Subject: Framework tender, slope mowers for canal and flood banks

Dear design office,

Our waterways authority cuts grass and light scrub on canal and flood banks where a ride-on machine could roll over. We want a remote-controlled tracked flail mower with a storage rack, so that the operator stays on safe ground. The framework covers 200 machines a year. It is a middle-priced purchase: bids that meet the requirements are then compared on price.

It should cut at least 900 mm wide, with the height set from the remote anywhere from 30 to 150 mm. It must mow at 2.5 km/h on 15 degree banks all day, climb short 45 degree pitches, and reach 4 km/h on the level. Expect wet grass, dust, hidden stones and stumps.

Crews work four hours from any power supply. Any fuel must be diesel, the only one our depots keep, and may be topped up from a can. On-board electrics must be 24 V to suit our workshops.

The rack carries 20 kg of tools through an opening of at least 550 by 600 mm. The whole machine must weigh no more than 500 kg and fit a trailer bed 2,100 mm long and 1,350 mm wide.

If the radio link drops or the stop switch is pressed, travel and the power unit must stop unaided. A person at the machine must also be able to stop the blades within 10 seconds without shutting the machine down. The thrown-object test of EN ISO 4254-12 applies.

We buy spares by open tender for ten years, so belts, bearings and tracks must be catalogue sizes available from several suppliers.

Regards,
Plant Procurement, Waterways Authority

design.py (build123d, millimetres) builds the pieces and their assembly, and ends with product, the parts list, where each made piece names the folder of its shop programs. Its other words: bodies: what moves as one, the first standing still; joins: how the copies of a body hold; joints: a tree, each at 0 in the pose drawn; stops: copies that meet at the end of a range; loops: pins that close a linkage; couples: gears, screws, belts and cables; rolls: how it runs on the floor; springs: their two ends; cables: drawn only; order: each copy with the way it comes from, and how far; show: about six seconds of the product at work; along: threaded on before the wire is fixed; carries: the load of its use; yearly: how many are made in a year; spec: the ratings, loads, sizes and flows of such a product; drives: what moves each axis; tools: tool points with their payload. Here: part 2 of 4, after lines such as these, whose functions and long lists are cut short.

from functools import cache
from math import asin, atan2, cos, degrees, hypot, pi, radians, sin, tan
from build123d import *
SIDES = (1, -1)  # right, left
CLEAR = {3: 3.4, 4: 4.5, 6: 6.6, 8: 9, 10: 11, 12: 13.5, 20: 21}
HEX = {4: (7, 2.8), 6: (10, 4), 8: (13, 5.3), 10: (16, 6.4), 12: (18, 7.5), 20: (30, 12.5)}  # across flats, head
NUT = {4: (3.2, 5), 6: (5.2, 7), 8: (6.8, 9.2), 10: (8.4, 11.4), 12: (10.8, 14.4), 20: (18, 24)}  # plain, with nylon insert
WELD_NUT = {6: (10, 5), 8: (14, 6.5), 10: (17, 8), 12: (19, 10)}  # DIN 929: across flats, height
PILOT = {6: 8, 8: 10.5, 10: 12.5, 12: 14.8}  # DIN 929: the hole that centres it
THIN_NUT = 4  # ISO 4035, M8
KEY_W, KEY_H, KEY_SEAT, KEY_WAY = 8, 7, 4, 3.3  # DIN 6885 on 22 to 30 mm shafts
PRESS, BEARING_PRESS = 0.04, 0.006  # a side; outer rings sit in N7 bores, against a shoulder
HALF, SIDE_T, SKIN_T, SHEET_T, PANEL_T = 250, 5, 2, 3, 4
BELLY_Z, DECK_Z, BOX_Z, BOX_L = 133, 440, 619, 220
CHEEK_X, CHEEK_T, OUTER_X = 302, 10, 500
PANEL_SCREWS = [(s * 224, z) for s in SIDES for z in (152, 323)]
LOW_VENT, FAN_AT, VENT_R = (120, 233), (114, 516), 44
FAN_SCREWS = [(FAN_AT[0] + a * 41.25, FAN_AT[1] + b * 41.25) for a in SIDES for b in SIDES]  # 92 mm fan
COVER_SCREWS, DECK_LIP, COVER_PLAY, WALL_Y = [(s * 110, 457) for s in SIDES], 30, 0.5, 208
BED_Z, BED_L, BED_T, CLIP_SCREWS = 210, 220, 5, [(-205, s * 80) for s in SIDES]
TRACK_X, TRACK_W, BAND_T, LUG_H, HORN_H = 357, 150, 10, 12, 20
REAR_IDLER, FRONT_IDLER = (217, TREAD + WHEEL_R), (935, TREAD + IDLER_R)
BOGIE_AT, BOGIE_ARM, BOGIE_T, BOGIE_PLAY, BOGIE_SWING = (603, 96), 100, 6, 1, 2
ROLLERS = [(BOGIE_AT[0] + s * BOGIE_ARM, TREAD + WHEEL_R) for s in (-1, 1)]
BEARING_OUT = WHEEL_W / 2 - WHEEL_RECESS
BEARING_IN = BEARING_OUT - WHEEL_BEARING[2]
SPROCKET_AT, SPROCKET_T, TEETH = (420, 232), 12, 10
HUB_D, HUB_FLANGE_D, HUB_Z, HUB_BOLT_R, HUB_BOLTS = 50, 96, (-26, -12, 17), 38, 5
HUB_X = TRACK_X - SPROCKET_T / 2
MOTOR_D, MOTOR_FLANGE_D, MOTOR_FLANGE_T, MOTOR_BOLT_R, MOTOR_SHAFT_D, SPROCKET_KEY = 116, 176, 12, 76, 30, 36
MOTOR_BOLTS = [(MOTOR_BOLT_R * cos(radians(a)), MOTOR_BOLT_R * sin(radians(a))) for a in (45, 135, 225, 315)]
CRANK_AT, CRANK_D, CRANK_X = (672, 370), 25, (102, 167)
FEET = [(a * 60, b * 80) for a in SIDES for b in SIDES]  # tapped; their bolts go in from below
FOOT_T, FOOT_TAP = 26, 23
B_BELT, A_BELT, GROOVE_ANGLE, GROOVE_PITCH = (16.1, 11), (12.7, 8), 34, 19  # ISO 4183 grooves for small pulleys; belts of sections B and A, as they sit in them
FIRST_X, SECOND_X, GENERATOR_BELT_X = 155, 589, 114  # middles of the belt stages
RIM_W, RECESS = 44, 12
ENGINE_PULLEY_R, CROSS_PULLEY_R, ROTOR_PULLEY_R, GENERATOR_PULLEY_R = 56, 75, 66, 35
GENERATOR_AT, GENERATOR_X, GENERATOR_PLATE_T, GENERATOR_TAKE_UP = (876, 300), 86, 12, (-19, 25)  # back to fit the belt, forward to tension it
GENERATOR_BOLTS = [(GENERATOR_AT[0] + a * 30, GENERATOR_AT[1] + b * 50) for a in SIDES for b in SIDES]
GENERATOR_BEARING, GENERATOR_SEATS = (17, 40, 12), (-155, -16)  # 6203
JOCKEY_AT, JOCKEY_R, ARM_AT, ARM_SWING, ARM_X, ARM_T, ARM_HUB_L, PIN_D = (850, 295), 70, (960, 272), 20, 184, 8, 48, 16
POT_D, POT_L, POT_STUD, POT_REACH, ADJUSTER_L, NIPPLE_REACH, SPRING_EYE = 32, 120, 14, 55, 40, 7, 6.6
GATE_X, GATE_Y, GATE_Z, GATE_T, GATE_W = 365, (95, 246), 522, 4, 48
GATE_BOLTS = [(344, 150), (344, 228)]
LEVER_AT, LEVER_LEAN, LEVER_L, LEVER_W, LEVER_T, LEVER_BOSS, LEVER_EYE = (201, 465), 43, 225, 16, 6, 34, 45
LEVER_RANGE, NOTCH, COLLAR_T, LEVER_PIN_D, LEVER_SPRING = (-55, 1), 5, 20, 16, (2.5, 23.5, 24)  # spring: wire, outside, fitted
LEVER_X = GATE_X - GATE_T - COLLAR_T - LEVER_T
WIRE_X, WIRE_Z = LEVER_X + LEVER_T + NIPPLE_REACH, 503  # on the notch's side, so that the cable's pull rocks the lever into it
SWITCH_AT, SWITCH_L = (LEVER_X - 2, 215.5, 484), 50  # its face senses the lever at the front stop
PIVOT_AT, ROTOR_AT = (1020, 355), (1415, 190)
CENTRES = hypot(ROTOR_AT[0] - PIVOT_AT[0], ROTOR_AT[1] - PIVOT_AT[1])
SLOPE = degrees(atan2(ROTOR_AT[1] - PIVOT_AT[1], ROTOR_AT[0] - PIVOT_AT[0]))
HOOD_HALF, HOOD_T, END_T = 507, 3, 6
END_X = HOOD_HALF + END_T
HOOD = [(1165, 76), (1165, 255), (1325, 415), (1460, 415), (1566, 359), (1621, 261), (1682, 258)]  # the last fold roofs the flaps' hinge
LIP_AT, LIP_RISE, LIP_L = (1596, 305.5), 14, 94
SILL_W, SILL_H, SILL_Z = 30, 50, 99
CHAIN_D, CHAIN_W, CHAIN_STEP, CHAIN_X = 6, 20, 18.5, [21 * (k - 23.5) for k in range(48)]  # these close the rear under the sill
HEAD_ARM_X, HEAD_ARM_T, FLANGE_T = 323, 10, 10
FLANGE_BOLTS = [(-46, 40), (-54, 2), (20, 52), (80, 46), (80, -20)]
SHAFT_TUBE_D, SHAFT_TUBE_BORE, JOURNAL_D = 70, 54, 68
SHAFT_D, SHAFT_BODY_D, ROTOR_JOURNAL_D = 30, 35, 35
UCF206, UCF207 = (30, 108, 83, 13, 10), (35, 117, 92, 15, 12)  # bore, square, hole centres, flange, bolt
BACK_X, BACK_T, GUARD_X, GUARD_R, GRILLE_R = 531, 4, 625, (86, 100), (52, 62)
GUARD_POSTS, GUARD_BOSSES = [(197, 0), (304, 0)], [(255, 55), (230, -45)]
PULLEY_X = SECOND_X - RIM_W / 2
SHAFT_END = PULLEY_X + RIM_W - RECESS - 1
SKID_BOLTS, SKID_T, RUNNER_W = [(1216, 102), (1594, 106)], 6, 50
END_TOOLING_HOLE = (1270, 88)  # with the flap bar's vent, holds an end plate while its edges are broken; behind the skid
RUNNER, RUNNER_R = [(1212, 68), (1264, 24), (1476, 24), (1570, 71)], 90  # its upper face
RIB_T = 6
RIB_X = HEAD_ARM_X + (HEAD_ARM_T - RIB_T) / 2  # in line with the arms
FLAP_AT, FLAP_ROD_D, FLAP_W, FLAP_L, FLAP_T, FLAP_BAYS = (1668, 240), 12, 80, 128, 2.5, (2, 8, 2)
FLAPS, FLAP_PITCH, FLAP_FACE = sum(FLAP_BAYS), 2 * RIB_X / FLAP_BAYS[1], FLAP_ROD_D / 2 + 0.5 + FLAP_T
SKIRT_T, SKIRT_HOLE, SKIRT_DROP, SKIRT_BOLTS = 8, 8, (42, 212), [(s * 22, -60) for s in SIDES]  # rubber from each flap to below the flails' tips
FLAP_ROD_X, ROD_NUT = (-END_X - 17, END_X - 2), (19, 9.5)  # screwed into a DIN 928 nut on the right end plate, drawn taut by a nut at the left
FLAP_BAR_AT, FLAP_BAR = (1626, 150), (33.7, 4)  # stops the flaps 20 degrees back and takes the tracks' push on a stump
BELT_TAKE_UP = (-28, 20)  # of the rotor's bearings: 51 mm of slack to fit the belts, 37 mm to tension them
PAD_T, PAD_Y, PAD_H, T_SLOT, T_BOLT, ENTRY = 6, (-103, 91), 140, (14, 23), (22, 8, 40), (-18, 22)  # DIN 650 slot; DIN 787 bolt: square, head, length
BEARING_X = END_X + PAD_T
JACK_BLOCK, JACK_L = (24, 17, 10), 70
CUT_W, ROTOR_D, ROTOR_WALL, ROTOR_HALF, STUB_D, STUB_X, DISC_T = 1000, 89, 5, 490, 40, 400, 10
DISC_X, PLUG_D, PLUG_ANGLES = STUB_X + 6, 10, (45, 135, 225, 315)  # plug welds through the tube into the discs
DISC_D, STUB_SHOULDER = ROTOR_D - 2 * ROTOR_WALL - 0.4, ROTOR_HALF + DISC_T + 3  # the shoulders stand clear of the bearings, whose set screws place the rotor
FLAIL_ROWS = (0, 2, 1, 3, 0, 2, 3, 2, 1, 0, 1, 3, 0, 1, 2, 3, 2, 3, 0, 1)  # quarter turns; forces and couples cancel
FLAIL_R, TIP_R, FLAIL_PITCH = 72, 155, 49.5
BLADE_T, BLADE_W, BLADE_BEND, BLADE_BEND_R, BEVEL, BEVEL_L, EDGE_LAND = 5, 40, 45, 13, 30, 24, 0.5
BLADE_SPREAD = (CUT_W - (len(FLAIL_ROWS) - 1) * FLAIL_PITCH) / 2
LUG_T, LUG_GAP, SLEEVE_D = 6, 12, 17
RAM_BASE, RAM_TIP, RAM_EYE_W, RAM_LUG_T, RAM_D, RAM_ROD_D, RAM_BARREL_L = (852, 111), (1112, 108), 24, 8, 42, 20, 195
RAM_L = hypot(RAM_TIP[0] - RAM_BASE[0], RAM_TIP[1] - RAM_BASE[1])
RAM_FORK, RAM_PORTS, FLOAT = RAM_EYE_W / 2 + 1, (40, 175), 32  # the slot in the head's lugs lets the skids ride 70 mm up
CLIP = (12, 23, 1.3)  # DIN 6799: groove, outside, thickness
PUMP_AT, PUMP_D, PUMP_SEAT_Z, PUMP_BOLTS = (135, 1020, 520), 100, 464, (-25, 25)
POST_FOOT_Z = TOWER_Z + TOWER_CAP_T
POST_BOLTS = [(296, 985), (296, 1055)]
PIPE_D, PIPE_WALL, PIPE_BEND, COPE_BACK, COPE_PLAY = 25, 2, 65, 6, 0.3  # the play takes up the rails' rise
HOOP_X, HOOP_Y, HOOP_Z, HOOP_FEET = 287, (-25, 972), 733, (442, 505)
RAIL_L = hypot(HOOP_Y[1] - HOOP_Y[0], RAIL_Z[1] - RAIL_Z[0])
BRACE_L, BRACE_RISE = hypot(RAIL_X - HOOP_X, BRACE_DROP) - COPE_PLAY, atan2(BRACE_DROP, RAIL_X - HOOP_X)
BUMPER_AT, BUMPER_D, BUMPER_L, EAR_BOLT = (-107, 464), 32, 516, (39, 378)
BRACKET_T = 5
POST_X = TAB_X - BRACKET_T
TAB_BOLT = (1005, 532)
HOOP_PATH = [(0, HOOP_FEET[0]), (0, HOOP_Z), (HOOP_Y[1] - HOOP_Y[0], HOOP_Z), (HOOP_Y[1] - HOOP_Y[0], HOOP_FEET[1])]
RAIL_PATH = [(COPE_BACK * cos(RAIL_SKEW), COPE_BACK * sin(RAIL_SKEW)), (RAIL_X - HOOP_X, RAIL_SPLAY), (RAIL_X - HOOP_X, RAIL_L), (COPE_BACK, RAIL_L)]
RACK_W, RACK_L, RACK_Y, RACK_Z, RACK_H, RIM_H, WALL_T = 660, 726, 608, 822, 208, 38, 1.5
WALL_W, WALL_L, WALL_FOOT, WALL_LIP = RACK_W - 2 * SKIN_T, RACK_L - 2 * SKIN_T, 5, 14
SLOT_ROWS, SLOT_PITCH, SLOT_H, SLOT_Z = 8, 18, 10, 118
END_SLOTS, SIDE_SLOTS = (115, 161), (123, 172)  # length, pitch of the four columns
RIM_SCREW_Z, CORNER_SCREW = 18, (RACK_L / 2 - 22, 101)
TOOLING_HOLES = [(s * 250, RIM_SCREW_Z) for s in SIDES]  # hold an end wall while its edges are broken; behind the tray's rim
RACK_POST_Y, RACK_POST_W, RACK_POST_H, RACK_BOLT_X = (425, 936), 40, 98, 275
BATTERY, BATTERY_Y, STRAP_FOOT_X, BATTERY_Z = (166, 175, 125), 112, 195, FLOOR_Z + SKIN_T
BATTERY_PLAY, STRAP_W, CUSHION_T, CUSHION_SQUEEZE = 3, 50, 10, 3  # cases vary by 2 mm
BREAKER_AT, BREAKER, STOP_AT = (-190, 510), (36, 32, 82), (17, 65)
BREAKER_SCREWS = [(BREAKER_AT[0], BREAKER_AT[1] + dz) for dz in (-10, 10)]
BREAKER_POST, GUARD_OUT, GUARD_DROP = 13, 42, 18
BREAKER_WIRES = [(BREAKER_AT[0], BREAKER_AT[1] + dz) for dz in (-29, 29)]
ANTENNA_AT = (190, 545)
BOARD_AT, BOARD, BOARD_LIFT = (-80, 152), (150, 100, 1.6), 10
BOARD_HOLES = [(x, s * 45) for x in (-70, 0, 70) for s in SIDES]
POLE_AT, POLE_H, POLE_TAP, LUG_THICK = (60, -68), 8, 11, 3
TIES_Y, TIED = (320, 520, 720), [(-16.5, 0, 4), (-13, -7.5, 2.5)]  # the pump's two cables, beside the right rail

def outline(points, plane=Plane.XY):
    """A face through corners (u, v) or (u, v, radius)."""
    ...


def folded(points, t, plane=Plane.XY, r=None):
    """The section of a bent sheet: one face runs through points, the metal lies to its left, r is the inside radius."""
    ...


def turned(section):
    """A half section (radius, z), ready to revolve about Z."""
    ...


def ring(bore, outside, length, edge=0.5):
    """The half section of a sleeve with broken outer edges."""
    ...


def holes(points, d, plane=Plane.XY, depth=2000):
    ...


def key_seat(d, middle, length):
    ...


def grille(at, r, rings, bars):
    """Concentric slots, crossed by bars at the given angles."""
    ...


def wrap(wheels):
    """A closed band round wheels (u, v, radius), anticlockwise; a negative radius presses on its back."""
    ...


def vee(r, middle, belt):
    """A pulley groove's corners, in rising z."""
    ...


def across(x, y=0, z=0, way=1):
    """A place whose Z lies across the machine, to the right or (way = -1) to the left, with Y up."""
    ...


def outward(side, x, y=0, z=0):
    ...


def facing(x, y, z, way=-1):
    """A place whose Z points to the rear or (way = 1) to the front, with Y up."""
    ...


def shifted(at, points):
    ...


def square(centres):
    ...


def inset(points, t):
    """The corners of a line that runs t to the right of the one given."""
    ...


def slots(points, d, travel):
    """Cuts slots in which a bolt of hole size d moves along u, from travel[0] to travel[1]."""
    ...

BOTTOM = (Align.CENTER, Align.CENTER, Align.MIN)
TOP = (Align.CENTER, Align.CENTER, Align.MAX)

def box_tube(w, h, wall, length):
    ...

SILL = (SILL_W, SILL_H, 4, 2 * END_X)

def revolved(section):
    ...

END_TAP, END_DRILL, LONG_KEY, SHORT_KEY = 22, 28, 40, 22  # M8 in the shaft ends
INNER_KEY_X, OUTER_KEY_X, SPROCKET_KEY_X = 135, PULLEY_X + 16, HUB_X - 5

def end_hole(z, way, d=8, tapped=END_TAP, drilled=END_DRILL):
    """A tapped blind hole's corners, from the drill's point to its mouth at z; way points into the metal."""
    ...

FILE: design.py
def make_gate_shelf():
    with BuildPart() as shelf:
        extrude(outline([(HALF, GATE_Y[0]), (GATE_X, GATE_Y[0], 5), (GATE_X, GATE_Y[1], 5), (HALF, GATE_Y[1])]), amount=GATE_T)
        holes(GATE_BOLTS, CLEAR[8])
    return shelf.part


def make_gate_gusset():
    with BuildPart() as gusset:
        extrude(outline([(0, 0), (0, -34), (GATE_X - HALF - 8, -26, 5), (GATE_X - HALF - 8, 0)]), amount=GATE_T)
    return gusset.part


def make_cable_tab():
    wall = GATE_X - GATE_T
    with BuildPart() as tab:
        extrude(outline([(0, -30), (0, 10), (-42, 10, 6), (-42, -30, 6)]), amount=GATE_T)
        holes([(WIRE_X - wall, 0), (SWITCH_AT[0] - wall, SWITCH_AT[2] - WIRE_Z)], 8.5)
    return tab.part


def make_clutch_lever():
    with BuildPart() as lever:
        with BuildSketch():
            Circle(LEVER_BOSS / 2)
            Rectangle(LEVER_W, LEVER_L, align=(Align.CENTER, Align.MIN))
        extrude(amount=LEVER_T)
        Hole(LEVER_PIN_D / 2 + 0.25)
        holes([(0, LEVER_EYE)], 6)
    return lever.part


def make_lever_grip():
    with BuildPart() as grip:
        revolve(turned([(0, -40), (11, -40), (15, 20, 11), (0, 20)]), Axis.Z)
        Box(LEVER_W + 0.1, LEVER_T + 0.1, 40, align=TOP, mode=Mode.SUBTRACT)
    return grip.part


# ---------------------------------------------------------------- head

def make_hood():
    with BuildPart() as hood:
        extrude(folded(HOOD[::-1], HOOD_T, Plane.YZ), amount=HOOD_HALF, both=True)
    return hood.part


def make_hood_lip():
    with BuildPart() as lip:
        Box(2 * HOOD_HALF, LIP_L, HOOD_T, align=(Align.CENTER, Align.MIN, Align.MIN))
    return lip.part


def bearing_slots(at, width):
    """Cuts the ways in which a rotor bearing slides: for its bolts, and for the stub, which comes in from below."""
    (y, z), half, stub = at, UCF207[2] / 2, ENTRY[1] - ENTRY[0]
    add(outline([(y + ENTRY[0], z - 200), (y + ENTRY[1], z - 200), (y + ENTRY[1], z), (y + ENTRY[0], z)]), mode=Mode.SUBTRACT)
    slots([at], stub, BELT_TAKE_UP)
    middle, travel = y + sum(BELT_TAKE_UP) / 2, BELT_TAKE_UP[1] - BELT_TAKE_UP[0]
    with Locations((middle - half, z + half), (middle + half, z + half)):
        RectangleRounded(travel + width, width, 3, mode=Mode.SUBTRACT)
    with Locations((middle, z - half)):
        RectangleRounded(2 * half + travel + width, width, 3, mode=Mode.SUBTRACT)


def make_end_plate():
    wall = HOOD[0][0]
    with BuildPart() as plate:
        with BuildSketch():
            add(outline([(wall, 70), (1600, 70, 20), (1668, 110, 30), (1695, 238, 10), (1709, 295, 10), (1689, 334, 2),
                         (1594, 313, 3), (1568, 362, 8), (1461, 418, 8), (1324, 418, 8), (wall, 259)]))
            bearing_slots(ROTOR_AT, T_SLOT[1])  # the bolts' square heads lie sunk in these, clear of the flails
        extrude(amount=END_T)
        holes(SKID_BOLTS, CLEAR[10])
        holes([FLAP_AT], FLAP_ROD_D + 0.5)
        holes([FLAP_BAR_AT], 6)  # vents the flap bar
        holes([END_TOOLING_HOLE], 6)
    return plate.part


def make_bearing_pad():  # with the end plate behind it, it makes T-slots
    with BuildPart() as pad:
        with BuildSketch():
            with Locations((sum(PAD_Y) / 2, 0)):
                RectangleRounded(PAD_Y[1] - PAD_Y[0], PAD_H, 15)
            bearing_slots((0, 0), T_SLOT[0])
        extrude(amount=PAD_T)
    return pad.part


def make_jack_block():  # its screw pushes the bearing forward to tension the belts
    with BuildPart() as block:
        Box(*JACK_BLOCK, align=BOTTOM)
        Hole(4)
    return block.part


def make_hood_rib():  # backs an arm from the sill to the front fold, and carries the flaps' rod and bar
    foot, *folds, knee, edge = inset(HOOD, HOOD_T)
    with BuildPart() as rib:
        extrude(outline([(foot[0], 86), (1190, 86, 8), (1203, 240, 40), (1339, 377, 40), (1451, 377, 40), (1545, 333, 40), (1603, 245, 40), (1607, 190, 100), (1596, 122, 24),
                         (1652, 122, 24), (1684, 232, 10), edge, (*knee, 2 * HOOD_T), *((*p, 10) for p in folds[::-1])]), amount=RIB_T)
        holes([FLAP_AT], FLAP_ROD_D + 0.5)
        holes([FLAP_BAR_AT], FLAP_BAR[0] + 0.3)
    return rib.part


def make_sill():
    return box_tube(*SILL)


def make_rear_chain():  # three links, drawn without their openings
    with BuildPart() as chain:
        for k in range(3):
            with Locations((0, 0, -k * CHAIN_STEP)):
                Box(CHAIN_W, CHAIN_D, CHAIN_STEP + 2 * CHAIN_D, rotation=(0, 0, 90 * k), align=TOP)
    return chain.part


def make_head_arm():
    y, z = PIVOT_AT
    knee = HOOD[1]
    with BuildPart() as arm:
        extrude(outline([(y - 72, z - 70, 35), (knee[0] + 15, knee[1] + 15), (knee[0] + 140, knee[1] + 140), (y + 100, z + 68, 40), (y - 72, z + 68, 28)]), amount=HEAD_ARM_T)
        holes([PIVOT_AT], JOURNAL_D + 0.4)
        holes(shifted(PIVOT_AT, FLANGE_BOLTS), 10)
    return arm.part


def make_head_lug():  # the ram's pin lifts at the front of the slot, and leaves it when the ground lifts the skids
    y, z = RAM_TIP
    wall, seat, tail = HOOD[0][0], SILL_Z + SILL_H / 2, y - FLOAT - 21
    with BuildPart() as lug:
        with BuildSketch():
            add(outline([(tail, z - 21, 20), (wall - SILL_W, z - 21), (wall - SILL_W, seat), (wall, seat), (wall, HOOD[1][1] - 10), (tail, z + 14, 20)]))
            slots([RAM_TIP], PIN_D + 0.4, (-FLOAT, -0.1))
        extrude(amount=RAM_LUG_T)
    return lug.part


def make_skid_plate():
    heel, *bends, toe = RUNNER
    with BuildPart() as plate:
        extrude(outline([(1178, 126, 14), heel, *((*p, RUNNER_R) for p in bends), toe, (1612, 92, 8), (1612, 126, 8),
                         (1535, 126, 10), (1518, 110, 10), (1300, 110, 10), (1283, 126, 10)]), amount=SKID_T)
        holes(SKID_BOLTS, CLEAR[10])
    return plate.part


def make_skid_runner():
    with BuildPart() as runner:
        extrude(folded(RUNNER[::-1], SKID_T, r=RUNNER_R), amount=RUNNER_W)
    return runner.part


def make_flap():
    r, w = FLAP_FACE - FLAP_T, FLAP_W
    with BuildPart() as flap:
        with BuildSketch(Plane.XZ):
            with Locations((r, 0)):
                Rectangle(FLAP_T, w, align=(Align.MIN, Align.CENTER))
        revolve(axis=Axis.Z, revolution_arc=270)
        with Locations((r, 0, 0)):
            Box(FLAP_T, FLAP_L, w, align=(Align.MIN, Align.MAX, Align.CENTER))
        holes([(v, u) for u, v in SKIRT_BOLTS], CLEAR[6], Plane.YZ)
    return flap.part


SKIRT = [(s * FLAP_W / 2, -drop, 3) for s, drop in zip((-1, -1, 1, 1), SKIRT_DROP + SKIRT_DROP[::-1])]


def make_flap_skirt():  # gives way to what is too low to meet the steel
    with BuildPart() as skirt:
        extrude(outline(SKIRT), amount=SKIRT_T)
        holes(SKIRT_BOLTS, SKIRT_HOLE)
    return skirt.part


def make_flap_rod():
    with BuildPart() as rod:
        Cylinder(FLAP_ROD_D / 2, FLAP_ROD_X[1] - FLAP_ROD_X[0], align=BOTTOM)
    return rod.part


def make_flap_bar():
    return round_tube(*FLAP_BAR, 2 * HOOD_HALF)


def guard_path(inset=0):
    return wrap([(0, 0, GUARD_R[0] - inset), (CENTRES, 0, GUARD_R[1] - inset)])


def make_guard_back():
    with BuildPart() as back:
        with BuildSketch():
            add(Face(guard_path()))
            with Locations(Pos(CENTRES, 0) * Rot(0, 0, -SLOPE) * Pos(sum(BELT_TAKE_UP) / 2, 0)):
                RectangleRounded(UCF207[1] + 4 + BELT_TAKE_UP[1] - BELT_TAKE_UP[0], UCF207[1] + 4, 14, mode=Mode.SUBTRACT)
                with Locations((-UCF207[1], 0)):  # for the jack screw and its spanner
                    SlotOverall(JACK_L + 34, 30, mode=Mode.SUBTRACT)
        extrude(amount=BACK_T)
        Hole(SHAFT_TUBE_BORE / 2)  # its rim keeps the tube's bearing in
        holes(GUARD_BOSSES, CLEAR[10])
    return back.part


GUARD_DEPTH = GUARD_X - SKIN_T - BACK_X - BACK_T


def make_guard_band():
    seam = guard_path(SKIN_T / 2).edges().filter_by(GeomType.LINE).sort_by(Axis.Y)[0]
    with BuildPart() as band:
        with BuildSketch():
            add(Face(guard_path()))
            add(Face(guard_path(SKIN_T)), mode=Mode.SUBTRACT)
            with Locations(seam.center()):
                Rectangle(0.4, 10, rotation=-degrees(asin((GUARD_R[1] - GUARD_R[0]) / CENTRES)), mode=Mode.SUBTRACT)
        extrude(amount=GUARD_DEPTH)
    return band.part


def make_guard_face():
    with BuildPart() as face:
        with BuildSketch():
            add(Face(guard_path()))
            for u, r in zip((0, CENTRES), GRILLE_R):
                add(grille((u, 0), r, 4, (30 - SLOPE,)), mode=Mode.SUBTRACT)
        extrude(amount=SKIN_T)
        holes(GUARD_POSTS, CLEAR[8])
    return face.part


GUARD_POST = [(0, 0), (8.5, 0), (9, 0.5), (9, GUARD_DEPTH - 0.5), (8.5, GUARD_DEPTH), *end_hole(GUARD_DEPTH, -1)[::-1]]
GUARD_BOSS = ring(10, 24, BACK_X - END_X)


def make_guard_post():
    return revolved(GUARD_POST)


def make_guard_boss():
    return revolved(GUARD_BOSS)


# ---------------------------------------------------------------- rotor

def round_tube(d, wall, length):
    with BuildPart() as tube:
        Cylinder(d / 2, length)
        Hole(d / 2 - wall)
    return tube.part


def make_rotor_tube():
    with BuildPart() as tube:
        add(round_tube(ROTOR_D, ROTOR_WALL, 2 * ROTOR_HALF))
        for angle in PLUG_ANGLES[:2]:
            holes([(0, s * (DISC_X + DISC_T / 2)) for s in SIDES], PLUG_D, Plane(Rot(0, 0, angle) * Plane.YZ.location))
    return tube.part


def make_rotor_disc():
    with BuildPart() as disc:
        Cylinder(DISC_D / 2, DISC_T, align=BOTTOM)
        Hole(STUB_D / 2 + 0.15)
    return disc.part


def grass_ring_section():
    bore, spigot, rim, deep = STUB_D / 2 + 0.05, DISC_D / 2, 52, 6
    return [(bore, -deep), (spigot - 1, -deep), (spigot, 1 - deep), (spigot, 0), (rim, 0), (rim, DISC_T - 0.5), (rim - 0.5, DISC_T), (bore, DISC_T)]


def make_grass_ring():  # its spigot centres the stub in the tube's mouth; its rim throws grass off the bearing
    return revolved(grass_ring_section())


def make_balance_weight():  # one in each end plane; the balancing machine gives each rotor's own number and angle
    with BuildPart() as weight:
        with BuildSketch():
            Circle(ROTOR_D / 2 + 7)
            Circle(ROTOR_D / 2, mode=Mode.SUBTRACT)
            Rectangle(ROTOR_D, 28, align=(Align.MIN, Align.CENTER), mode=Mode.INTERSECT)
        extrude(amount=LUG_T)
    return weight.part


def stub_section(driven, stock=0):
    """The seats are turned true in the welded rotor; until then they carry stock."""
    r, j, s, shoulder = STUB_D / 2, ROTOR_JOURNAL_D / 2 + stock, SHAFT_D / 2 + stock, STUB_SHOULDER
    nose = [(j, PULLEY_X - 1), (j - 1, PULLEY_X), (s, PULLEY_X), (s, SHAFT_END - 1), (s - 1, SHAFT_END), *end_hole(SHAFT_END, -1)[::-1]]
    return [(0, STUB_X), (r, STUB_X), (r, shoulder), (j, shoulder), *(nose if driven else [(j, PULLEY_X - 6), (j - 1, PULLEY_X - 5), (0, PULLEY_X - 5)])]


def make_drive_stub():
    with BuildPart() as stub:
        revolve(turned(stub_section(True)), Axis.Z)
        extrude(key_seat(SHAFT_D, OUTER_KEY_X, SHORT_KEY), amount=10, mode=Mode.SUBTRACT)
    return stub.part


def make_idle_stub():
    return revolved(stub_section(False))


def make_flail_lug():
    with BuildPart() as lug:
        with BuildSketch():
            add(outline([(30, -25), (FLAIL_R + 18, -17, 15), (FLAIL_R + 18, 17, 15), (30, 25)]))
            Circle(ROTOR_D / 2, mode=Mode.SUBTRACT)
        extrude(amount=LUG_T)
        holes([(FLAIL_R, 0)], 12.5)
    return lug.part


FLAIL_SLEEVE = ring(12.2, SLEEVE_D, LUG_GAP, 0.3)


def make_flail_sleeve():
    return revolved(FLAIL_SLEEVE)


BLADE_GAP = 0.25
BLADE_LEG = (BLADE_SPREAD - BLADE_GAP - BLADE_T * cos(radians(BLADE_BEND))) / sin(radians(BLADE_BEND))
BLADE_SHANK = TIP_R - FLAIL_R - BLADE_LEG * cos(radians(BLADE_BEND))


def make_flail_blade():
    """The cutting leg lies along +X from the knee; the shank rises behind it. Both edges are bevelled."""
    a, w = radians(BLADE_BEND), BLADE_W / 2
    shank = Plane((0, 0, 0), x_dir=(-cos(a), 0, sin(a)), z_dir=(sin(a), 0, cos(a)))
    with BuildPart() as blade:
        extrude(folded([(-20 * cos(a), 20 * sin(a)), (0, 0), (BLADE_LEG, 0)], BLADE_T, Plane.XZ, BLADE_BEND_R), amount=w, both=True)
        extrude(outline([(15, -w), (BLADE_SHANK + w, -w, w - 1), (BLADE_SHANK + w, w, w - 1), (15, w)], shank), amount=BLADE_T)
        holes([(BLADE_SHANK, 0)], SLEEVE_D + 0.6, shank)
        for s in SIDES:
            wedge = [(s * w, EDGE_LAND), (s * w, BLADE_T), (s * (w - (BLADE_T - EDGE_LAND) / tan(radians(BEVEL))), BLADE_T)]
            extrude(outline(wedge, Plane.YZ.offset(BLADE_LEG - BEVEL_L)), amount=BEVEL_L, mode=Mode.SUBTRACT)
    return blade.part


# ---------------------------------------------------------------- pump bridge, guard frame and rack

def make_pump_post():
    with BuildPart() as post:
        extrude(folded([(0, 128), (0, 0), (CHEEK_X + CHEEK_T - POST_X, 0)], BRACKET_T, Plane.XZ), amount=55, both=True)
        holes([(x - POST_X, y - PUMP_AT[1]) for x, y in POST_BOLTS], CLEAR[10])
        holes([(s * (TAB_BOLT[0] - PUMP_AT[1]), TAB_BOLT[1] - POST_FOOT_Z) for s in SIDES], PILOT[10], Plane.YZ)
    return post.part


def make_pump_bridge():
    with BuildPart() as bridge:
        extrude(folded([(48, -24), (48, 0), (-48, 0), (-48, -24)], GATE_T, Plane.YZ), amount=POST_X, both=True)
        holes([(PUMP_AT[0], y) for y in PUMP_BOLTS], CLEAR[10])
    return bridge.part


def bent_pipe(points, copes=()):
    with BuildPart() as pipe:
        with BuildLine() as path:
            FilletPolyline(*points, radius=PIPE_BEND)
        with BuildSketch(Plane(points[0], z_dir=Vector(*points[1]) - Vector(*points[0]))):
            Circle(PIPE_D / 2)
            Circle(PIPE_D / 2 - PIPE_WALL, mode=Mode.SUBTRACT)
        sweep(path=path.wire())
        if copes:
            holes(copes, PIPE_D + 2 * COPE_PLAY)
    return pipe.part


def make_hoop():
    return bent_pipe(HOOP_PATH)


def make_side_rail():
    return bent_pipe(RAIL_PATH, [(0, 0), (0, RAIL_L)])


def coped_pipe(centres):
    with BuildPart() as pipe:
        with BuildSketch(Plane.YZ):
            Circle(PIPE_D / 2)
            Circle(PIPE_D / 2 - PIPE_WALL, mode=Mode.SUBTRACT)
        extrude(amount=centres / 2 - COPE_BACK, both=True)
        holes([(s * centres / 2, 0) for s in SIDES], PIPE_D)
    return pipe.part


def make_cross_bar():
    return coped_pipe(2 * HOOP_X)


def make_brace():
    return coped_pipe(BRACE_L)


def make_bumper():
    return round_tube(BUMPER_D, PIPE_WALL, BUMPER_L)


def bumper_ear(side):
    (y, z), pad = BUMPER_AT, HOOP_FEET[0]
    root = pad - 2 * BRACKET_T
    with BuildPart() as ear:
        extrude(outline([(y - 25, z + 22, 21), (y - 4, 344, 48), (70, 344, 5), (70, root), (-62, root), (y + 24, z - 12, 15), (y + 22, z + 22, 20)]), amount=BRACKET_T)
        extrude(folded([(root - 10, 0), (pad, 0), (pad, 62)], BRACKET_T, Plane.YZ.offset(-50)), amount=100)
        holes([BUMPER_AT], BUMPER_D + 0.4)
        holes([EAR_BOLT], CLEAR[10])
        holes([(HOOP_Y[0], HOOP_X - HALF)], 8.5, Plane.XZ)  # vents the hoop
        if side < 0:
            mirror(about=Plane.XY, mode=Mode.REPLACE)
    return ear.part


def make_right_ear():
    return bumper_ear(1)


def make_left_ear():
    return bumper_ear(-1)


def make_hoop_tab():
    with BuildPart() as tab:
        extrude(outline([(948, 510, 6), (1028, 510, 6), (1028, 560, 10), (990, 600, 10), (948, 600, 6)]), amount=BRACKET_T)
        holes([TAB_BOLT], CLEAR[10])
    return tab.part


RACK_POST_X = HOOP_X + PIPE_D / 2 + BRACKET_T


def make_rack_post():
    with BuildPart() as post:
        extrude(folded([(0, -RACK_POST_H), (0, 0), (-45, 0)], BRACKET_T, Plane.XZ), amount=RACK_POST_W / 2, both=True)
        holes([(RACK_BOLT_X - RACK_POST_X, 0)], CLEAR[8])
    return post.part


def pan(w, l, h):
    """Adds a floor with four rims, open at the corners; w and l are its half sizes."""
    corner = 2 * SKIN_T + 1
    extrude(folded([(-w, h), (-w, 0), (w, 0), (w, h)], SKIN_T, Plane.XZ), amount=l - corner, both=True)
    extrude(folded([(-l, h), (-l, 0), (l, 0), (l, h)], SKIN_T, Plane.YZ), amount=w - corner, both=True)


def make_rack_tray():
    with BuildPart() as tray:
        pan(RACK_W / 2, RACK_L / 2, RIM_H)
        holes([(s * RACK_BOLT_X, y - RACK_Y) for s in SIDES for y in RACK_POST_Y], CLEAR[8])
        for plane in (Plane.XZ, Plane.YZ):
            holes([(0, RIM_SCREW_Z)], CLEAR[8], plane)
    return tray.part


def rack_wall(length, slots, returns):
    """Its outer face lies on XY; the top lip and the returns fold to -Z."""
    half, bend = length / 2, 2 * WALL_T
    flat = half - bend * returns
    with BuildPart() as wall:
        with BuildSketch():
            add(outline([(-flat, WALL_FOOT), (flat, WALL_FOOT), (flat, RACK_H - bend), (-flat, RACK_H - bend)]))
            with Locations((0, SLOT_Z)):
                with GridLocations(slots[1], SLOT_PITCH, 4, SLOT_ROWS):
                    SlotOverall(slots[0], SLOT_H, mode=Mode.SUBTRACT)
        extrude(amount=-WALL_T)
        extrude(folded([(RACK_H, -WALL_LIP), (RACK_H, 0), (RACK_H - 10, 0)], WALL_T, Plane.YZ), amount=half - WALL_LIP * returns, both=True)
        holes([(0, RIM_SCREW_Z)], CLEAR[8])
        if returns:
            for s in SIDES:
                corners = [(s * half, -34), (s * half, 0), (s * (half - 10), 0)][::s]
                extrude(folded(corners, WALL_T, Plane.XZ.offset(-WALL_FOOT)), amount=WALL_FOOT + 2 * bend - RACK_H)
            holes([(CORNER_SCREW[1], CORNER_SCREW[0] - WALL_L / 2)], CLEAR[8], Plane.YZ)
            holes(TOOLING_HOLES, CLEAR[4])
        else:
            holes([(s * CORNER_SCREW[0], CORNER_SCREW[1]) for s in SIDES], CLEAR[8])
    return wall.part


def make_rack_end_wall():
    return rack_wall(WALL_W - 2 * WALL_T, END_SLOTS, True)


def make_rack_side_wall():
    return rack_wall(WALL_L, SIDE_SLOTS, False)


# ---------------------------------------------------------------- control box

def make_rear_panel():
    with BuildPart() as panel:
        extrude(outline([(-HALF, BELLY_Z, 3), (HALF, BELLY_Z, 3), (HALF, DECK_Z - 1, 3), (-HALF, DECK_Z - 1, 3)]), amount=SKIN_T)
        holes(PANEL_SCREWS, CLEAR[8])
    return panel.part


def make_box_cover():
    with BuildPart() as cover:
        extrude(folded([(BOX_L, DECK_Z + 6), (BOX_L, BOX_Z), (0, BOX_Z), (0, DECK_Z)], SKIN_T, Plane.YZ), amount=HALF - SKIN_T, both=True)
        holes(COVER_SCREWS, CLEAR[6], Plane.XZ)
        holes(BREAKER_SCREWS, CLEAR[4], Plane.XZ, 5)
        with BuildSketch(Plane.XZ):  # windows behind the breaker's shrouded terminals
            with Locations(*BREAKER_WIRES):
                SlotOverall(32, 14)
        extrude(amount=-SKIN_T, mode=Mode.SUBTRACT)
        holes([STOP_AT], 22.5)  # IEC 60947-5-1 panel hole
    return cover.part


def box_end(side):
    with BuildPart() as end:
        with BuildSketch():
            add(outline([(0, DECK_Z), (BOX_L, DECK_Z), (BOX_L, BOX_Z, 2 * SKIN_T), (0, BOX_Z, 2 * SKIN_T)]))
            add(grille(FAN_AT, VENT_R, 4, (0, 90)), mode=Mode.SUBTRACT)
        extrude(amount=SKIN_T)
        if side > 0:
            holes(FAN_SCREWS, CLEAR[4])
        else:
            holes([ANTENNA_AT], 12.5)
    return end.part


def make_right_box_end():
    return box_end(1)


def make_left_box_end():
    return box_end(-1)


def make_breaker_guard():
    with BuildPart() as guard:
        extrude(folded([(-36, 0), (-36, -GUARD_OUT), (36, -GUARD_OUT), (36, 0)], SKIN_T), amount=38, both=True)
        with BuildSketch(Plane.XZ.offset(30)):
            RectangleRounded(BREAKER[0] + 2, 48, 3)
        extrude(amount=20, mode=Mode.SUBTRACT)
        holes([(0, BREAKER_POST + GUARD_DROP)], CLEAR[4], Plane.XZ)
    return guard.part


def make_battery_tray():
    with BuildPart() as tray:
        pan(BATTERY[0] + SKIN_T + BATTERY_PLAY, BATTERY[1] / 2 + SKIN_T + BATTERY_PLAY, 22)
    return tray.part


def make_battery_strap():
    w, h, foot = BATTERY[0] + BATTERY_PLAY + 3 * SKIN_T + 1, BATTERY[2] + 2 * SKIN_T + CUSHION_T - CUSHION_SQUEEZE, STRAP_FOOT_X + 12
    with BuildPart() as strap:
        extrude(folded([(foot, SKIN_T), (w, SKIN_T), (w, h), (-w, h), (-w, SKIN_T), (-foot, SKIN_T)], SKIN_T, Plane.XZ), amount=STRAP_W / 2, both=True)
        holes([(s * STRAP_FOOT_X, 0) for s in SIDES], PILOT[6])
    return strap.part


def make_battery_cushion():  # sponge rubber under the strap, drawn into the batteries by what it is squeezed
    with BuildPart() as cushion:
        with BuildSketch():
            RectangleRounded(2 * BATTERY[0] - 12, STRAP_W, 3)
        extrude(amount=CUSHION_T)
    return cushion.part


def make_control_board():
    with BuildPart() as board:
        Box(*BOARD, align=BOTTOM)
        holes(BOARD_HOLES, 3.2)
    return board.part

# ---------------------------------------------------------------- bought units

def block(x, y, z, r=0):
    """Adds a block between the given faces, with its upright edges rounded."""
    extrude(outline([(x[0], y[0], r), (x[1], y[0], r), (x[1], y[1], r), (x[0], y[1], r)], Plane.XY.offset(z[0])), amount=z[1] - z[0])


def drum(d, x, y, z, mode=Mode.ADD):
    """Adds a cylinder that lies along X between the given faces."""
    with Locations(across(x[0], y, z)):
        Cylinder(d / 2, x[1] - x[0], align=BOTTOM, mode=mode)


# The engine's pieces have their origin on the crankshaft.
ENGINE_FOOT = BED_Z - CRANK_AT[1]
CASE_X, CASE_TOP, HEAD_TOP = 90, 125, 305
MUFFLER_AT, MUFFLER_X, MUFFLER_D = (-317, 261), (-78, 240), 126
CLEANER_AT, CLEANER_TOP = (-120, -196), 334
TANK_TOP, FILLER_AT = 318, (16, 150)
HEAD_BOSS, INJECTOR_AT, EXHAUST_AT = (17, 262), (50, -61), (20, 279)


def make_crankcase():
    half = [(78, ENGINE_FOOT + FOOT_T), (78, -95, 10), (112, -55, 30), (112, 70, 40), (70, CASE_TOP)]
    with BuildPart() as case:
        block((-80, 80), (-100, 100), (ENGINE_FOOT, ENGINE_FOOT + FOOT_T), 12)
        holes(FEET, 10, Plane.XY.offset(ENGINE_FOOT), FOOT_TAP)
        extrude(outline(half + [(-p[0], *p[1:]) for p in half[::-1]], Plane.YZ), amount=CASE_X, both=True)
        drum(84, (CASE_X, CASE_X + 8), 0, 0)
        for a in range(30, 390, 60):
            drum(16, (CASE_X, CASE_X + 7), 92 * cos(radians(a)), 92 * sin(radians(a)))
        drum(30.4, (-40, CRANK_X[0]), 0, 0, Mode.SUBTRACT)
    return case.part


def make_cylinder_head():
    with BuildPart() as head:
        block((-65, 45), (-55, 55), (CASE_TOP, HEAD_TOP), 25)
        for z in range(CASE_TOP + 12, 250, 12):
            block((-80, 60), (-70, 70), (z, z + 4), 20)
        block((-80, 60), (-70, 70), (256, HEAD_TOP), 14)
        loft([outline([(-10 + a * w, b * l, 14) for a, b in ((-1, -1), (1, -1), (1, 1), (-1, 1))], Plane.XY.offset(z)) for w, l, z in ((52, 60, HEAD_TOP), (42, 50, HEAD_TOP + 40))])
        with Locations((20, 30, HEAD_TOP + 40)):
            Cylinder(14, 8, align=BOTTOM)
        block((45, 100), (-48, 28), (CASE_TOP + 12, 200), 6)  # injection pump and stop solenoid
        block((45, 92), (-62, 28), (200, 285), 10)
        drum(30, (45, 92), *HEAD_BOSS)
        with Locations((*INJECTOR_AT, HEAD_TOP)):
            Cylinder(6, 16, align=BOTTOM)
        block((80, 138), (18, 28), (200, 214), 3)  # clip of the injection pipe
        block((126, 138), (18, 56), (200, 214), 3)
        holes([(132, 49)], 6)
        for y in (-28, 28):  # bosses of the rocker cover's screws
            with Locations((-28, y, HEAD_TOP + 40)):
                Cylinder(9, 7, align=BOTTOM)
    return head.part


def make_fan_cowl():
    with BuildPart() as cowl:
        revolve(outline([(-CASE_X, 0), (-CASE_X, 152), (-195, 152, 25), (-195, 100), (-236, 92, 12), (-236, 0)]), Axis.X)
        for a in range(0, 360, 30):  # cooling air enters through the recoil starter
            drum(20, (-236, -228), 58 * cos(radians(a)), 58 * sin(radians(a)), Mode.SUBTRACT)
        block((-185, -CASE_X), (-70, 30), (120, 270), 20)
        drum(72, (-CASE_X, 60), -152, 70)  # starter motor
        drum(40, (-CASE_X - 20, 20), -132, 108)
        drum(72, (-150, -CASE_X), -152, 70)
    return cowl.part


def make_fuel_tank():
    with BuildPart() as tank:
        with Locations((-15, 140, 226)):
            Box(270, 214, 2 * (TANK_TOP - 226))
        fillet(tank.edges(), 22)
        extrude(outline([(-154, 130, 26), (124, 130, 26), (124, TANK_TOP + 3, 26), (-154, TANK_TOP + 3, 26)], Plane.XZ.offset(-168)), amount=4)  # seam
        loft([outline([(58 + e, 160 + e, 14), (146 - e, 160 + e, 14), (146 - e, 292 - e, 14), (58 + e, 292 - e, 14)], Plane.YZ.offset(x)) for x, e in ((119, 0), (123, 7))])  # pressed panel
        with Locations((-45, 36, 226)):
            Box(212, 72, 200, mode=Mode.SUBTRACT)
        block((-40, 20), (55, 80), (CASE_TOP, 136))
        with Locations((*FILLER_AT, TANK_TOP)):
            Cylinder(16, 22, align=BOTTOM)
    return tank.part


def make_filler_cap():
    return revolved([(0, 0), (24, 0), (24, 9, 4), (0, 9)])


def make_muffler():
    y, z = MUFFLER_AT
    with BuildPart() as muffler:
        drum(MUFFLER_D, MUFFLER_X, y, z)
        fillet(muffler.edges().filter_by(GeomType.CIRCLE), 5)
        for angle in (20, 80, 140):  # holes of the heat shield
            shield = Plane((0, y - MUFFLER_D / 2 * cos(radians(angle)), z + MUFFLER_D / 2 * sin(radians(angle))), x_dir=(1, 0, 0), z_dir=(0, -cos(radians(angle)), sin(radians(angle))))
            holes([(x, 0) for x in range(-5, 200, 50)], 16, shield, 6)
        with Locations(facing(EXHAUST_AT[0], y, EXHAUST_AT[1], 1)):
            Cylinder(18, -y - 70, align=BOTTOM)
        extrude(outline([(*p, 11) for p in shifted(EXHAUST_AT, [(0, -60), (30, 0), (0, 60), (-30, 0)])], Plane.XZ.offset(214)), amount=12)  # flange of the exhaust pipe
        drum(32, (MUFFLER_X[0] - 35, MUFFLER_X[0]), y, z - 38)
        drum(28, (MUFFLER_X[0] - 35, MUFFLER_X[0] + 20), y, z - 38, Mode.SUBTRACT)
    return muffler.part


def make_air_cleaner():
    x, y = CLEANER_AT
    with BuildPart() as cleaner:
        revolve(turned([(0, 170), (58, 170, 15), (58, 232), (70, 234, 3), (70, 246, 3), (62, 250), (62, 310, 8), (26, 312), (26, CLEANER_TOP - 8), (46, CLEANER_TOP - 6), (46, CLEANER_TOP), (0, CLEANER_TOP)]), Axis.Z)
        block((10, 85), (30, 76), (260, 300), 10)  # inlet elbow
        block((45, 95), (50, -y - 70), (260, 300))
    return cleaner.part


def make_pre_cleaner():
    with BuildPart() as bowl:
        revolve(turned([(0, 0), (48, 0), (48, 22), (61, 24), (61, 30), (58, 31), (58, 62), (61, 63), (61, 68), (44, 82, 10), (0, 84)]), Axis.Z)
        with Locations((0, 0, 47)):
            with PolarLocations(58, 8):
                Box(14, 32, 20, mode=Mode.SUBTRACT)
        with Locations((0, 0, 10)):
            with PolarLocations(48, 16):
                Box(8, 8, 16, mode=Mode.SUBTRACT)
    return bowl.part


def make_governor_plate():
    with BuildPart() as plate:
        extrude(folded([(4, -102), (4, -16), (-4, 0)], 2, Plane.XZ), amount=40, both=True)
        drum(16, (0, 11), 0, -52)
        block((2, 4), (-112, -30), (-102, -78))  # arm for the throttle's cable
        block((2, 26), (-112, -40), (-104, -102), 3)
    return plate.part


def make_engine_screw():
    with BuildPart() as screw:
        add(hexagon(10, 7))
        Cylinder(7, 1.5, align=BOTTOM)
    return screw.part


def keyed_shaft(d, shoulder, start, end, key_at):
    with BuildPart() as shaft:
        revolve(turned([(0, start), (d / 2 + 2.5, start), (d / 2 + 2.5, shoulder), (d / 2, shoulder), (d / 2, end - 1), (d / 2 - 1, end), *end_hole(end, -1)[::-1]]), Axis.Z)
        extrude(key_seat(d, *key_at), amount=10, mode=Mode.SUBTRACT)
    return shaft.part


def make_crankshaft():
    return keyed_shaft(CRANK_D, CRANK_X[0], -39.8, CRANK_X[1], (INNER_KEY_X, LONG_KEY))


# The gearmotor's pieces have their origin on the side plate's outer face.
MOTOR_SHOULDER, MOTOR_END = HUB_X + HUB_Z[0] - HALF, HUB_X + HUB_Z[2] - 1 - HALF


def make_reducer_case():
    r, nose, bore = MOTOR_D / 2, MOTOR_SHOULDER - 4, MOTOR_SHAFT_D / 2 + 2.7
    with BuildPart() as case:
        revolve(turned([(0, -62), (r - 2, -62), (r, -60), (r, 0), (MOTOR_FLANGE_D / 2, 0), (MOTOR_FLANGE_D / 2, MOTOR_FLANGE_T), (48, MOTOR_FLANGE_T, 5), (34, nose, 3), (bore, nose), (bore, -20), (0, -20)]), Axis.Z)
        holes(MOTOR_BOLTS, CLEAR[10])
    return case.part


def make_travel_motor():
    with BuildPart() as motor:
        with BuildSketch(Plane.XY.offset(-62)):
            Circle(55)
            with PolarLocations(55, 24):
                Rectangle(8, 7, mode=Mode.SUBTRACT)
        extrude(amount=-112)
        revolve(turned([(0, -174), (55, -174), (55, -190, 4), (0, -190)]), Axis.Z)  # end bell with the Hall sensors
    return motor.part


def make_motor_brake():
    return revolved([(0, -190), (44, -190), (44, -228, 6), (0, -228)])


def make_output_shaft():
    return keyed_shaft(MOTOR_SHAFT_D, MOTOR_SHOULDER, -19.8, MOTOR_END, (SPROCKET_KEY_X - HALF, SPROCKET_KEY))


def make_generator():
    (rear, front), seat, width = GENERATOR_SEATS, GENERATOR_BEARING[1] / 2 - BEARING_PRESS, GENERATOR_BEARING[2]
    inside = [(16, 0), (16, front + width), (seat, front + width), (seat, front - 4), (36, front - 4), (36, rear + width + 4), (seat, rear + width + 4), (seat, rear), (16, rear), (16, rear - 3), (0, rear - 3)]
    with BuildPart() as generator:
        revolve(turned([(0, -165), (55, -165, 10), (62, -140), (62, -17), (68, -17), (68, 0), *inside]), Axis.Z)
        with Locations((0, 0, -80)):
            with PolarLocations(62, 18):
                Box(8, 8, 100, mode=Mode.SUBTRACT)
        holes([(y - GENERATOR_AT[0], z - GENERATOR_AT[1]) for y, z in GENERATOR_BOLTS], 8, depth=14)
    return generator.part


def make_generator_rotor():
    r, middle = GENERATOR_PULLEY_R, GENERATOR_BELT_X - GENERATOR_X
    (rear, front), shaft = GENERATOR_SEATS, GENERATOR_BEARING[0] / 2 + BEARING_PRESS
    magnets = [(shaft, rear + GENERATOR_BEARING[2]), (11, rear + GENERATOR_BEARING[2]), (11, -125), (35.5, -125), (35.5, -35), (11, -35), (11, front), (shaft, front)]
    return revolved([(0, rear), (shaft, rear), *magnets, (shaft, middle - 10), (r, middle - 10), *vee(r, middle, A_BELT), (r, middle + 10), (12, middle + 10), (12, middle + 15), (0, middle + 15)])


JOCKEY_L = ARM_X - FIRST_X + RIM_W / 2


def make_jockey_hub():
    return revolved([(0, -JOCKEY_L), (12, -JOCKEY_L), (12, -JOCKEY_L + 12), (14, -JOCKEY_L + 12), (14, -19), (12, -19), (12, 0), (6, 0), (6, -30), (0, -30)])


def make_jockey_wheel():
    a, b, flange = -JOCKEY_L, RIM_W - JOCKEY_L, JOCKEY_R + 6
    rim, web = JOCKEY_R - 3, (a + b) / 2
    return revolved([(12.2, a), (24, a), (24, web - 2), (rim, web - 2), (rim, a), (flange, a), (flange, a + 2), (JOCKEY_R, a + 2), (JOCKEY_R, b - 2), (flange, b - 2), (flange, b), (rim, b), (rim, web + 2), (24, web + 2), (24, b),
                     (12.2, b), (12.2, -18.8), (14.2, -18.8), (14.2, a + 11.8), (12.2, a + 11.8)])


def flange_housing(unit):
    bore, size, centres, t, bolt = unit
    r = bore / 2 + 7.2
    with BuildPart() as housing:
        with BuildSketch():
            RectangleRounded(size, size, 12)
        extrude(amount=t)
        revolve(turned([(0, t), (size * 0.38, t), (size * 0.36, 30, 4), (0, 30)]), Axis.Z)
        revolve(turned([(0, 0), (r, 0), (r, 7.8), (r + 3, 7.8), (r + 3, 24.2), (r, 24.2), (r, 30), (0, 30)]), Axis.Z, mode=Mode.SUBTRACT)
        holes(square(centres), bolt + 2)
    return housing.part


INSERT_L, SET_SCREW_Z, SET_SCREW_ANGLES = 42, 36, (180, 300)


def flange_insert(unit):
    b = unit[0] / 2
    with BuildPart() as insert:
        revolve(turned([(b, 2), (b + 7, 2), (b + 7, 8), (b + 10, 8), (b + 10, 24), (b + 7, 24), (b + 7, INSERT_L), (b, INSERT_L)]), Axis.Z)
        for angle in SET_SCREW_ANGLES:
            holes([(0, SET_SCREW_Z)], 6, Plane(Rot(0, 0, angle) * Plane.YZ.offset(b + 4).location), 6)
    return insert.part


def make_ram_barrel():
    with BuildPart() as barrel:
        Cylinder(17, RAM_EYE_W)
        drum(22, (0, 24), 0, 0)
        drum(RAM_D, (24, RAM_BARREL_L), 0, 0)
        for x in RAM_PORTS:
            with Locations((x, 0, RAM_D / 2)):
                Cylinder(9, 20)
        drum(RAM_ROD_D + 0.2, (40, RAM_BARREL_L), 0, 0, Mode.SUBTRACT)
        Hole(PIN_D / 2 + 0.05)
    return barrel.part


def make_ram_rod():
    with BuildPart() as rod:
        Cylinder(17, RAM_EYE_W)
        drum(RAM_ROD_D, (49 - RAM_L, 0), 0, 0)
        Hole(PIN_D / 2 + 0.05)
    return rod.part


def make_pump_block():
    drop = PUMP_SEAT_Z - PUMP_AT[2]
    with BuildPart() as pump:
        extrude(outline([(-42, drop), (42, drop), (53, -20, 10), (53, 53, 40), (-53, 53, 40), (-53, -20, 10)], Plane.YZ), amount=18, both=True)
        holes([(0, y) for y in PUMP_BOLTS], 10, Plane.XY.offset(drop), 20)
    return pump.part


def make_pump_motor():
    return revolved([(0, 18), (PUMP_D / 2, 18), (PUMP_D / 2, 190, 10), (0, 190)])


def make_pump_tank():
    return revolved([(0, 18), (PUMP_D / 2, 18), (PUMP_D / 2, 112, 10), (0, 112)])


def make_battery():
    (w, l, h), poles = BATTERY, [(s * POLE_AT[0], POLE_AT[1]) for s in SIDES]
    with BuildPart() as battery:
        block((-w / 2, w / 2), (-l / 2, l / 2), (0, h), 5)
        chamfer(battery.edges().group_by(Axis.Z)[0], 2.5)
        with Locations(*[(*at, h) for at in poles]):
            Cylinder(8, POLE_H, align=BOTTOM)
        holes(poles, 6, Plane.XY.offset(h + POLE_H), POLE_TAP)
    return battery.part


def pole_lug(fused):
    with BuildPart() as lug:
        block((-7, 7), (-7, 24), (0, LUG_THICK), 3)
        if fused:
            block((-22, 22), (16, 38), (0, 25), 2)
        Hole(CLEAR[6] / 2)
    return lug.part


def module(size, pattern, foot):
    """A cased unit on a 3 mm foot with screw holes."""
    with BuildPart() as unit:
        block((-foot[0] / 2, foot[0] / 2), (-foot[1] / 2, foot[1] / 2), (0, 3), 4)
        block((-size[0] / 2, size[0] / 2), (-size[1] / 2, size[1] / 2), (3, size[2]), 3)
        if size[0] > 90 and size[1] > 60:  # cooling fins
            with Locations((0, 0, size[2])):
                with GridLocations(0, 9, 1, int(size[1] / 9) - 1):
                    Box(size[0], 5, 16, mode=Mode.SUBTRACT)
        holes(pattern, CLEAR[4])
    return unit.part


def make_fan():
    with BuildPart() as fan:
        block((-46, 46), (-46, 46), (0, 25), 4)
        Hole(44)
        Cylinder(17, 25, align=BOTTOM)
        with Locations((0, 0, 12)):
            with PolarLocations(30, 7):
                Box(30, 22, 1.5, rotation=(35, 0, 0))
        holes([(y - FAN_AT[0], z - FAN_AT[1]) for y, z in FAN_SCREWS], CLEAR[4])
    return fan.part


def make_breaker():
    w, d, h = BREAKER
    with BuildPart() as breaker:
        block((-w / 2, w / 2), (-h / 2, h / 2), (0, d - 6), 2)
        block((-w / 2, w / 2), (-22, 10), (d - 6, d), 2)
        block((-w / 2 + 2, w / 2 - 2), (-14, -6), (d, d + 6), 2)
        block((-5, 5), (BREAKER_POST - 5, BREAKER_POST + 5), (d - 6, GUARD_OUT - SKIN_T), 2)
        holes([(0, z - BREAKER_AT[1]) for _, z in BREAKER_SCREWS], 4, depth=12)
        holes([(0, BREAKER_POST)], 4, Plane.XY.offset(GUARD_OUT - SKIN_T), 12)
    return breaker.part


def make_stop_knob():
    return revolved([(0, -18), (11, -18), (11, 0), (15, 0), (15, 8), (22, 14, 3), (22, 42, 12), (0, 42)])


def make_stop_contacts():
    with BuildPart() as contacts:
        block((-16, 16), (-20, 20), (-45, 0), 3)
        Hole(11, 18)
    return contacts.part


def make_antenna():
    with BuildPart() as antenna:
        revolve(turned([(0, -16), (6, -16), (6, 0), (10, 0), (10, 22, 4), (0, 22)]), Axis.Z)
        with Locations(Plane.XZ.location * Pos(0, 13, 0)):
            Cylinder(5, 60, align=TOP)
    return antenna.part


def grommet(d, t, barb):
    """The barb is the lip that is pushed through the hole."""
    r = d / 2
    return revolved([(r - 3, -2), (r + barb, -2), (r + barb, 0), (r, 0), (r, t), (r + 3, t), (r + 3, t + 2), (r - 3, t + 2)])


def make_cable_adjuster():
    with BuildPart() as adjuster:
        add(hexagon(10, 10))
        revolve(turned([*shank(8, ADJUSTER_L), (0, 0)]), Axis.Z)
        Hole(2.6)
    return adjuster.part


def make_spring_pot():
    with BuildPart() as pot:
        revolve(turned([*shank(8, POT_STUD), (POT_D / 2, 0), (POT_D / 2, POT_L - 10, 3), (5, POT_L - 10), (5, POT_L), (0, POT_L)]), Axis.Z)
        Hole(2.6)
    return pot.part


def make_cable_nipple():
    with BuildPart() as nipple:
        add(hexagon(10, 12))
        revolve(turned([*shank(6, LEVER_T), (0, 0)]), Axis.Z)
    return nipple.part


def make_cable_clip():
    with BuildPart() as clip:
        block((-17, 6), (-6, 6), (0, 3))
        with Locations(facing(-17, 0, 10)):
            Cylinder(10, 12)
            Hole(8.5)
        Hole(CLEAR[4] / 2)
    return clip.part


def make_lever_switch():
    return revolved([(0, 0), (3.5, 0), (4, 0.5), (4, SWITCH_L), (0, SWITCH_L)])


def make_grease_nipple():
    with BuildPart() as nipple:
        add(hexagon(7, 3))
        revolve(turned([*shank(6, 5.5), (2.4, 0), (2.4, 6), (3.25, 7.5), (1.5, 10.5), (0, 10.5)]), Axis.Z)
    return nipple.part


def make_t_bolt():
    with BuildPart() as bolt:
        Box(T_BOLT[0], T_BOLT[0], T_BOLT[1], align=BOTTOM)
        fillet(bolt.edges().filter_by(Axis.Z), 3)
        revolve(turned([*shank(12, T_BOLT[2]), (0, 0)]), Axis.Z)
    return bolt.part


def make_skirt_bolt():
    return revolved([*shank(6, 20), (10, 0), (10, 1), (8, 2.5), (0, 2.5)])


def make_rod_nut():
    with BuildPart() as piece:
        Box(ROD_NUT[0], *ROD_NUT, align=BOTTOM)
        Hole(FLAP_ROD_D / 2)
    return piece.part


def make_cable_tie():
    bundle = [(0, 0, PIPE_D / 2), *TIED]
    with BuildPart() as tie:
        with BuildSketch():
            add(Face(wrap([(u, v, r + 1.3) for u, v, r in bundle])))
            add(Face(wrap([(u, v, r + 0.02) for u, v, r in bundle])), mode=Mode.SUBTRACT)
        extrude(amount=2.4, both=True)
    return tie.part


# ---------------------------------------------------------------- standard parts

def hexagon(flats, height):
    with BuildPart() as prism:
        with BuildSketch():
            RegularPolygon(flats / 2, 6, major_radius=False)
        extrude(amount=height)
        revolve(turned([(0, 0), (flats * 0.6, 0), (flats * 0.6, height - flats * 0.06), (flats * 0.49, height), (0, height)]), Axis.Z, mode=Mode.INTERSECT)
    return prism.part


def shank(d, length):
    return [(0, -length), (d / 2 - 0.6, -length), (d / 2, 0.6 - length), (d / 2, 0)]


@cache
def hex_bolt(d, length):
    with BuildPart() as bolt:
        add(hexagon(*HEX[d]))
        revolve(turned([*shank(d, length), (0, 0)]), Axis.Z)
    return bolt.part


@cache
def button_screw(d, length):
    head, high, key = {6: (10.5, 3.3, 4), 8: (14, 4.4, 5), 10: (17.5, 5.5, 6)}[d]
    with BuildPart() as screw:
        revolve(turned([*shank(d, length), (head / 2, 0), (head / 2, 0.15 * high), (0.38 * head, 0.75 * high, d / 2), (0.22 * head, high), (0, high)]), Axis.Z)
        with BuildSketch(Plane.XY.offset(high)):
            RegularPolygon(key / 2, 6, major_radius=False)
        extrude(amount=-0.6 * high, mode=Mode.SUBTRACT)
    return screw.part


@cache
def pan_screw(d, length):
    head, high = {3: (5.6, 2.4), 4: (8, 3.1)}[d]
    return revolved([*shank(d, length), (head / 2, 0), (head / 2, high, 0.55 * high), (0, high)])


@cache
def nut(d, locking=True):
    (flats, _), (plain, tall) = HEX[d], NUT[d]
    with BuildPart() as piece:
        add(hexagon(flats, plain))
        if locking:
            revolve(turned([(0, plain), (0.47 * flats, plain), (0.4 * flats, tall), (0, tall)]), Axis.Z)
        Hole(d / 2)
    return piece.part


def thin_nut():
    with BuildPart() as piece:
        add(hexagon(HEX[8][0], THIN_NUT))
        Hole(4)
    return piece.part


@cache
def weld_nut(d):
    with BuildPart() as piece:
        add(hexagon(*WELD_NUT[d]))
        Cylinder(PILOT[d] / 2 - 0.1, 0.8, align=TOP)
        Hole(d / 2)
    return piece.part


@cache
def sleeve(bore, outside, length):
    with BuildPart() as piece:
        Cylinder(outside / 2, length, align=BOTTOM)
        Hole(bore / 2)
    return piece.part


def inner_ring(bore, outside, width):
    return sleeve(bore, round(bore + 0.32 * (outside - bore), 1), width)


def outer_ring(bore, outside, width):
    return revolved(ring(round(bore + 0.32 * (outside - bore), 1) + 0.6, outside, width, 0.3))


@cache
def key(length):
    with BuildPart() as piece:
        extrude(key_seat(2 * KEY_SEAT, 0, length), amount=KEY_H)
    return piece.part


def make_e_clip():
    groove, outside, t = CLIP
    with BuildPart() as clip:
        Cylinder(outside / 2, t, align=BOTTOM)
        Hole(groove / 2)
        Box(outside, 0.85 * groove, 3 * t, align=(Align.MIN, Align.CENTER, Align.CENTER), mode=Mode.SUBTRACT)
    return clip.part


def make_board_post():
    with BuildPart() as post:
        add(hexagon(5.5, BOARD_LIFT))
        revolve(turned([*shank(3, 6), (0, 0)]), Axis.Z)
        holes([(0, 0)], 3, Plane.XY.offset(BOARD_LIFT), 7)
    return post.part


# ---------------------------------------------------------------- assembly

WHEELS = [(s, at) for s in SIDES for at in (REAR_IDLER, *ROLLERS, FRONT_IDLER)]
FLAILS = [across((k - (len(FLAIL_ROWS) - 1) / 2) * FLAIL_PITCH, *ROTOR_AT) * Rot(0, 0, 90 * row) for k, row in enumerate(FLAIL_ROWS)]
OUTER_FLAPS = [RIB_X + RIB_T + (k + 0.5) * (HOOD_HALF - ROD_NUT[1] - RIB_X - RIB_T) / FLAP_BAYS[0] for k in range(FLAP_BAYS[0])]
FLAP_X = [*(-x for x in OUTER_FLAPS[::-1]), *((k + 0.5) * FLAP_PITCH - RIB_X for k in range(FLAP_BAYS[1])), *OUTER_FLAPS]
INSERTS = [(across(HALF, *PIVOT_AT), UCF206), *((outward(s, BEARING_X, *ROTOR_AT), UCF207) for s in SIDES)]
SET_SCREWS = [place * Rot(0, 0, angle) * Pos(unit[0] / 2 + 6, 0, SET_SCREW_Z) * Rot(0, 90, 0) for place, unit in INSERTS for angle in SET_SCREW_ANGLES]
WEIGHTS = [across(s * (ROTOR_HALF - 15) - LUG_T / 2, *ROTOR_AT) * Rot(0, 0, 90 * row + 180) for s, row in zip(SIDES, (FLAIL_ROWS[-1], FLAIL_ROWS[0]))]

if __name__ == "__main__":
    engine = Pos(0, *CRANK_AT)
    guard = lambda x, u=0, v=0: across(x, *PIVOT_AT) * Rot(0, 0, SLOPE) * Pos(u, v)
    lever = across(LEVER_X, *LEVER_AT) * Rot(0, 0, LEVER_LEAN)
    half_turn = lambda s: Rot(0, 0, 90 - 90 * s)
    sprockets = [outward(s, HUB_X, *SPROCKET_AT) for s in SIDES]
    motors = [outward(s, HALF, *SPROCKET_AT) for s in SIDES]
    wheel_bearings = [across(s * TRACK_X + x, *at) for s, at in WHEELS for x in (BEARING_IN, -BEARING_OUT)]
    bogie_bolts = [(s, at) for s in SIDES for at in (*ROLLERS, BOGIE_AT)]
    idler_bolts = [(s, at) for s in SIDES for at in (REAR_IDLER, FRONT_IDLER)]
    rotor_bearings = [place for place, _ in INSERTS[1:]]
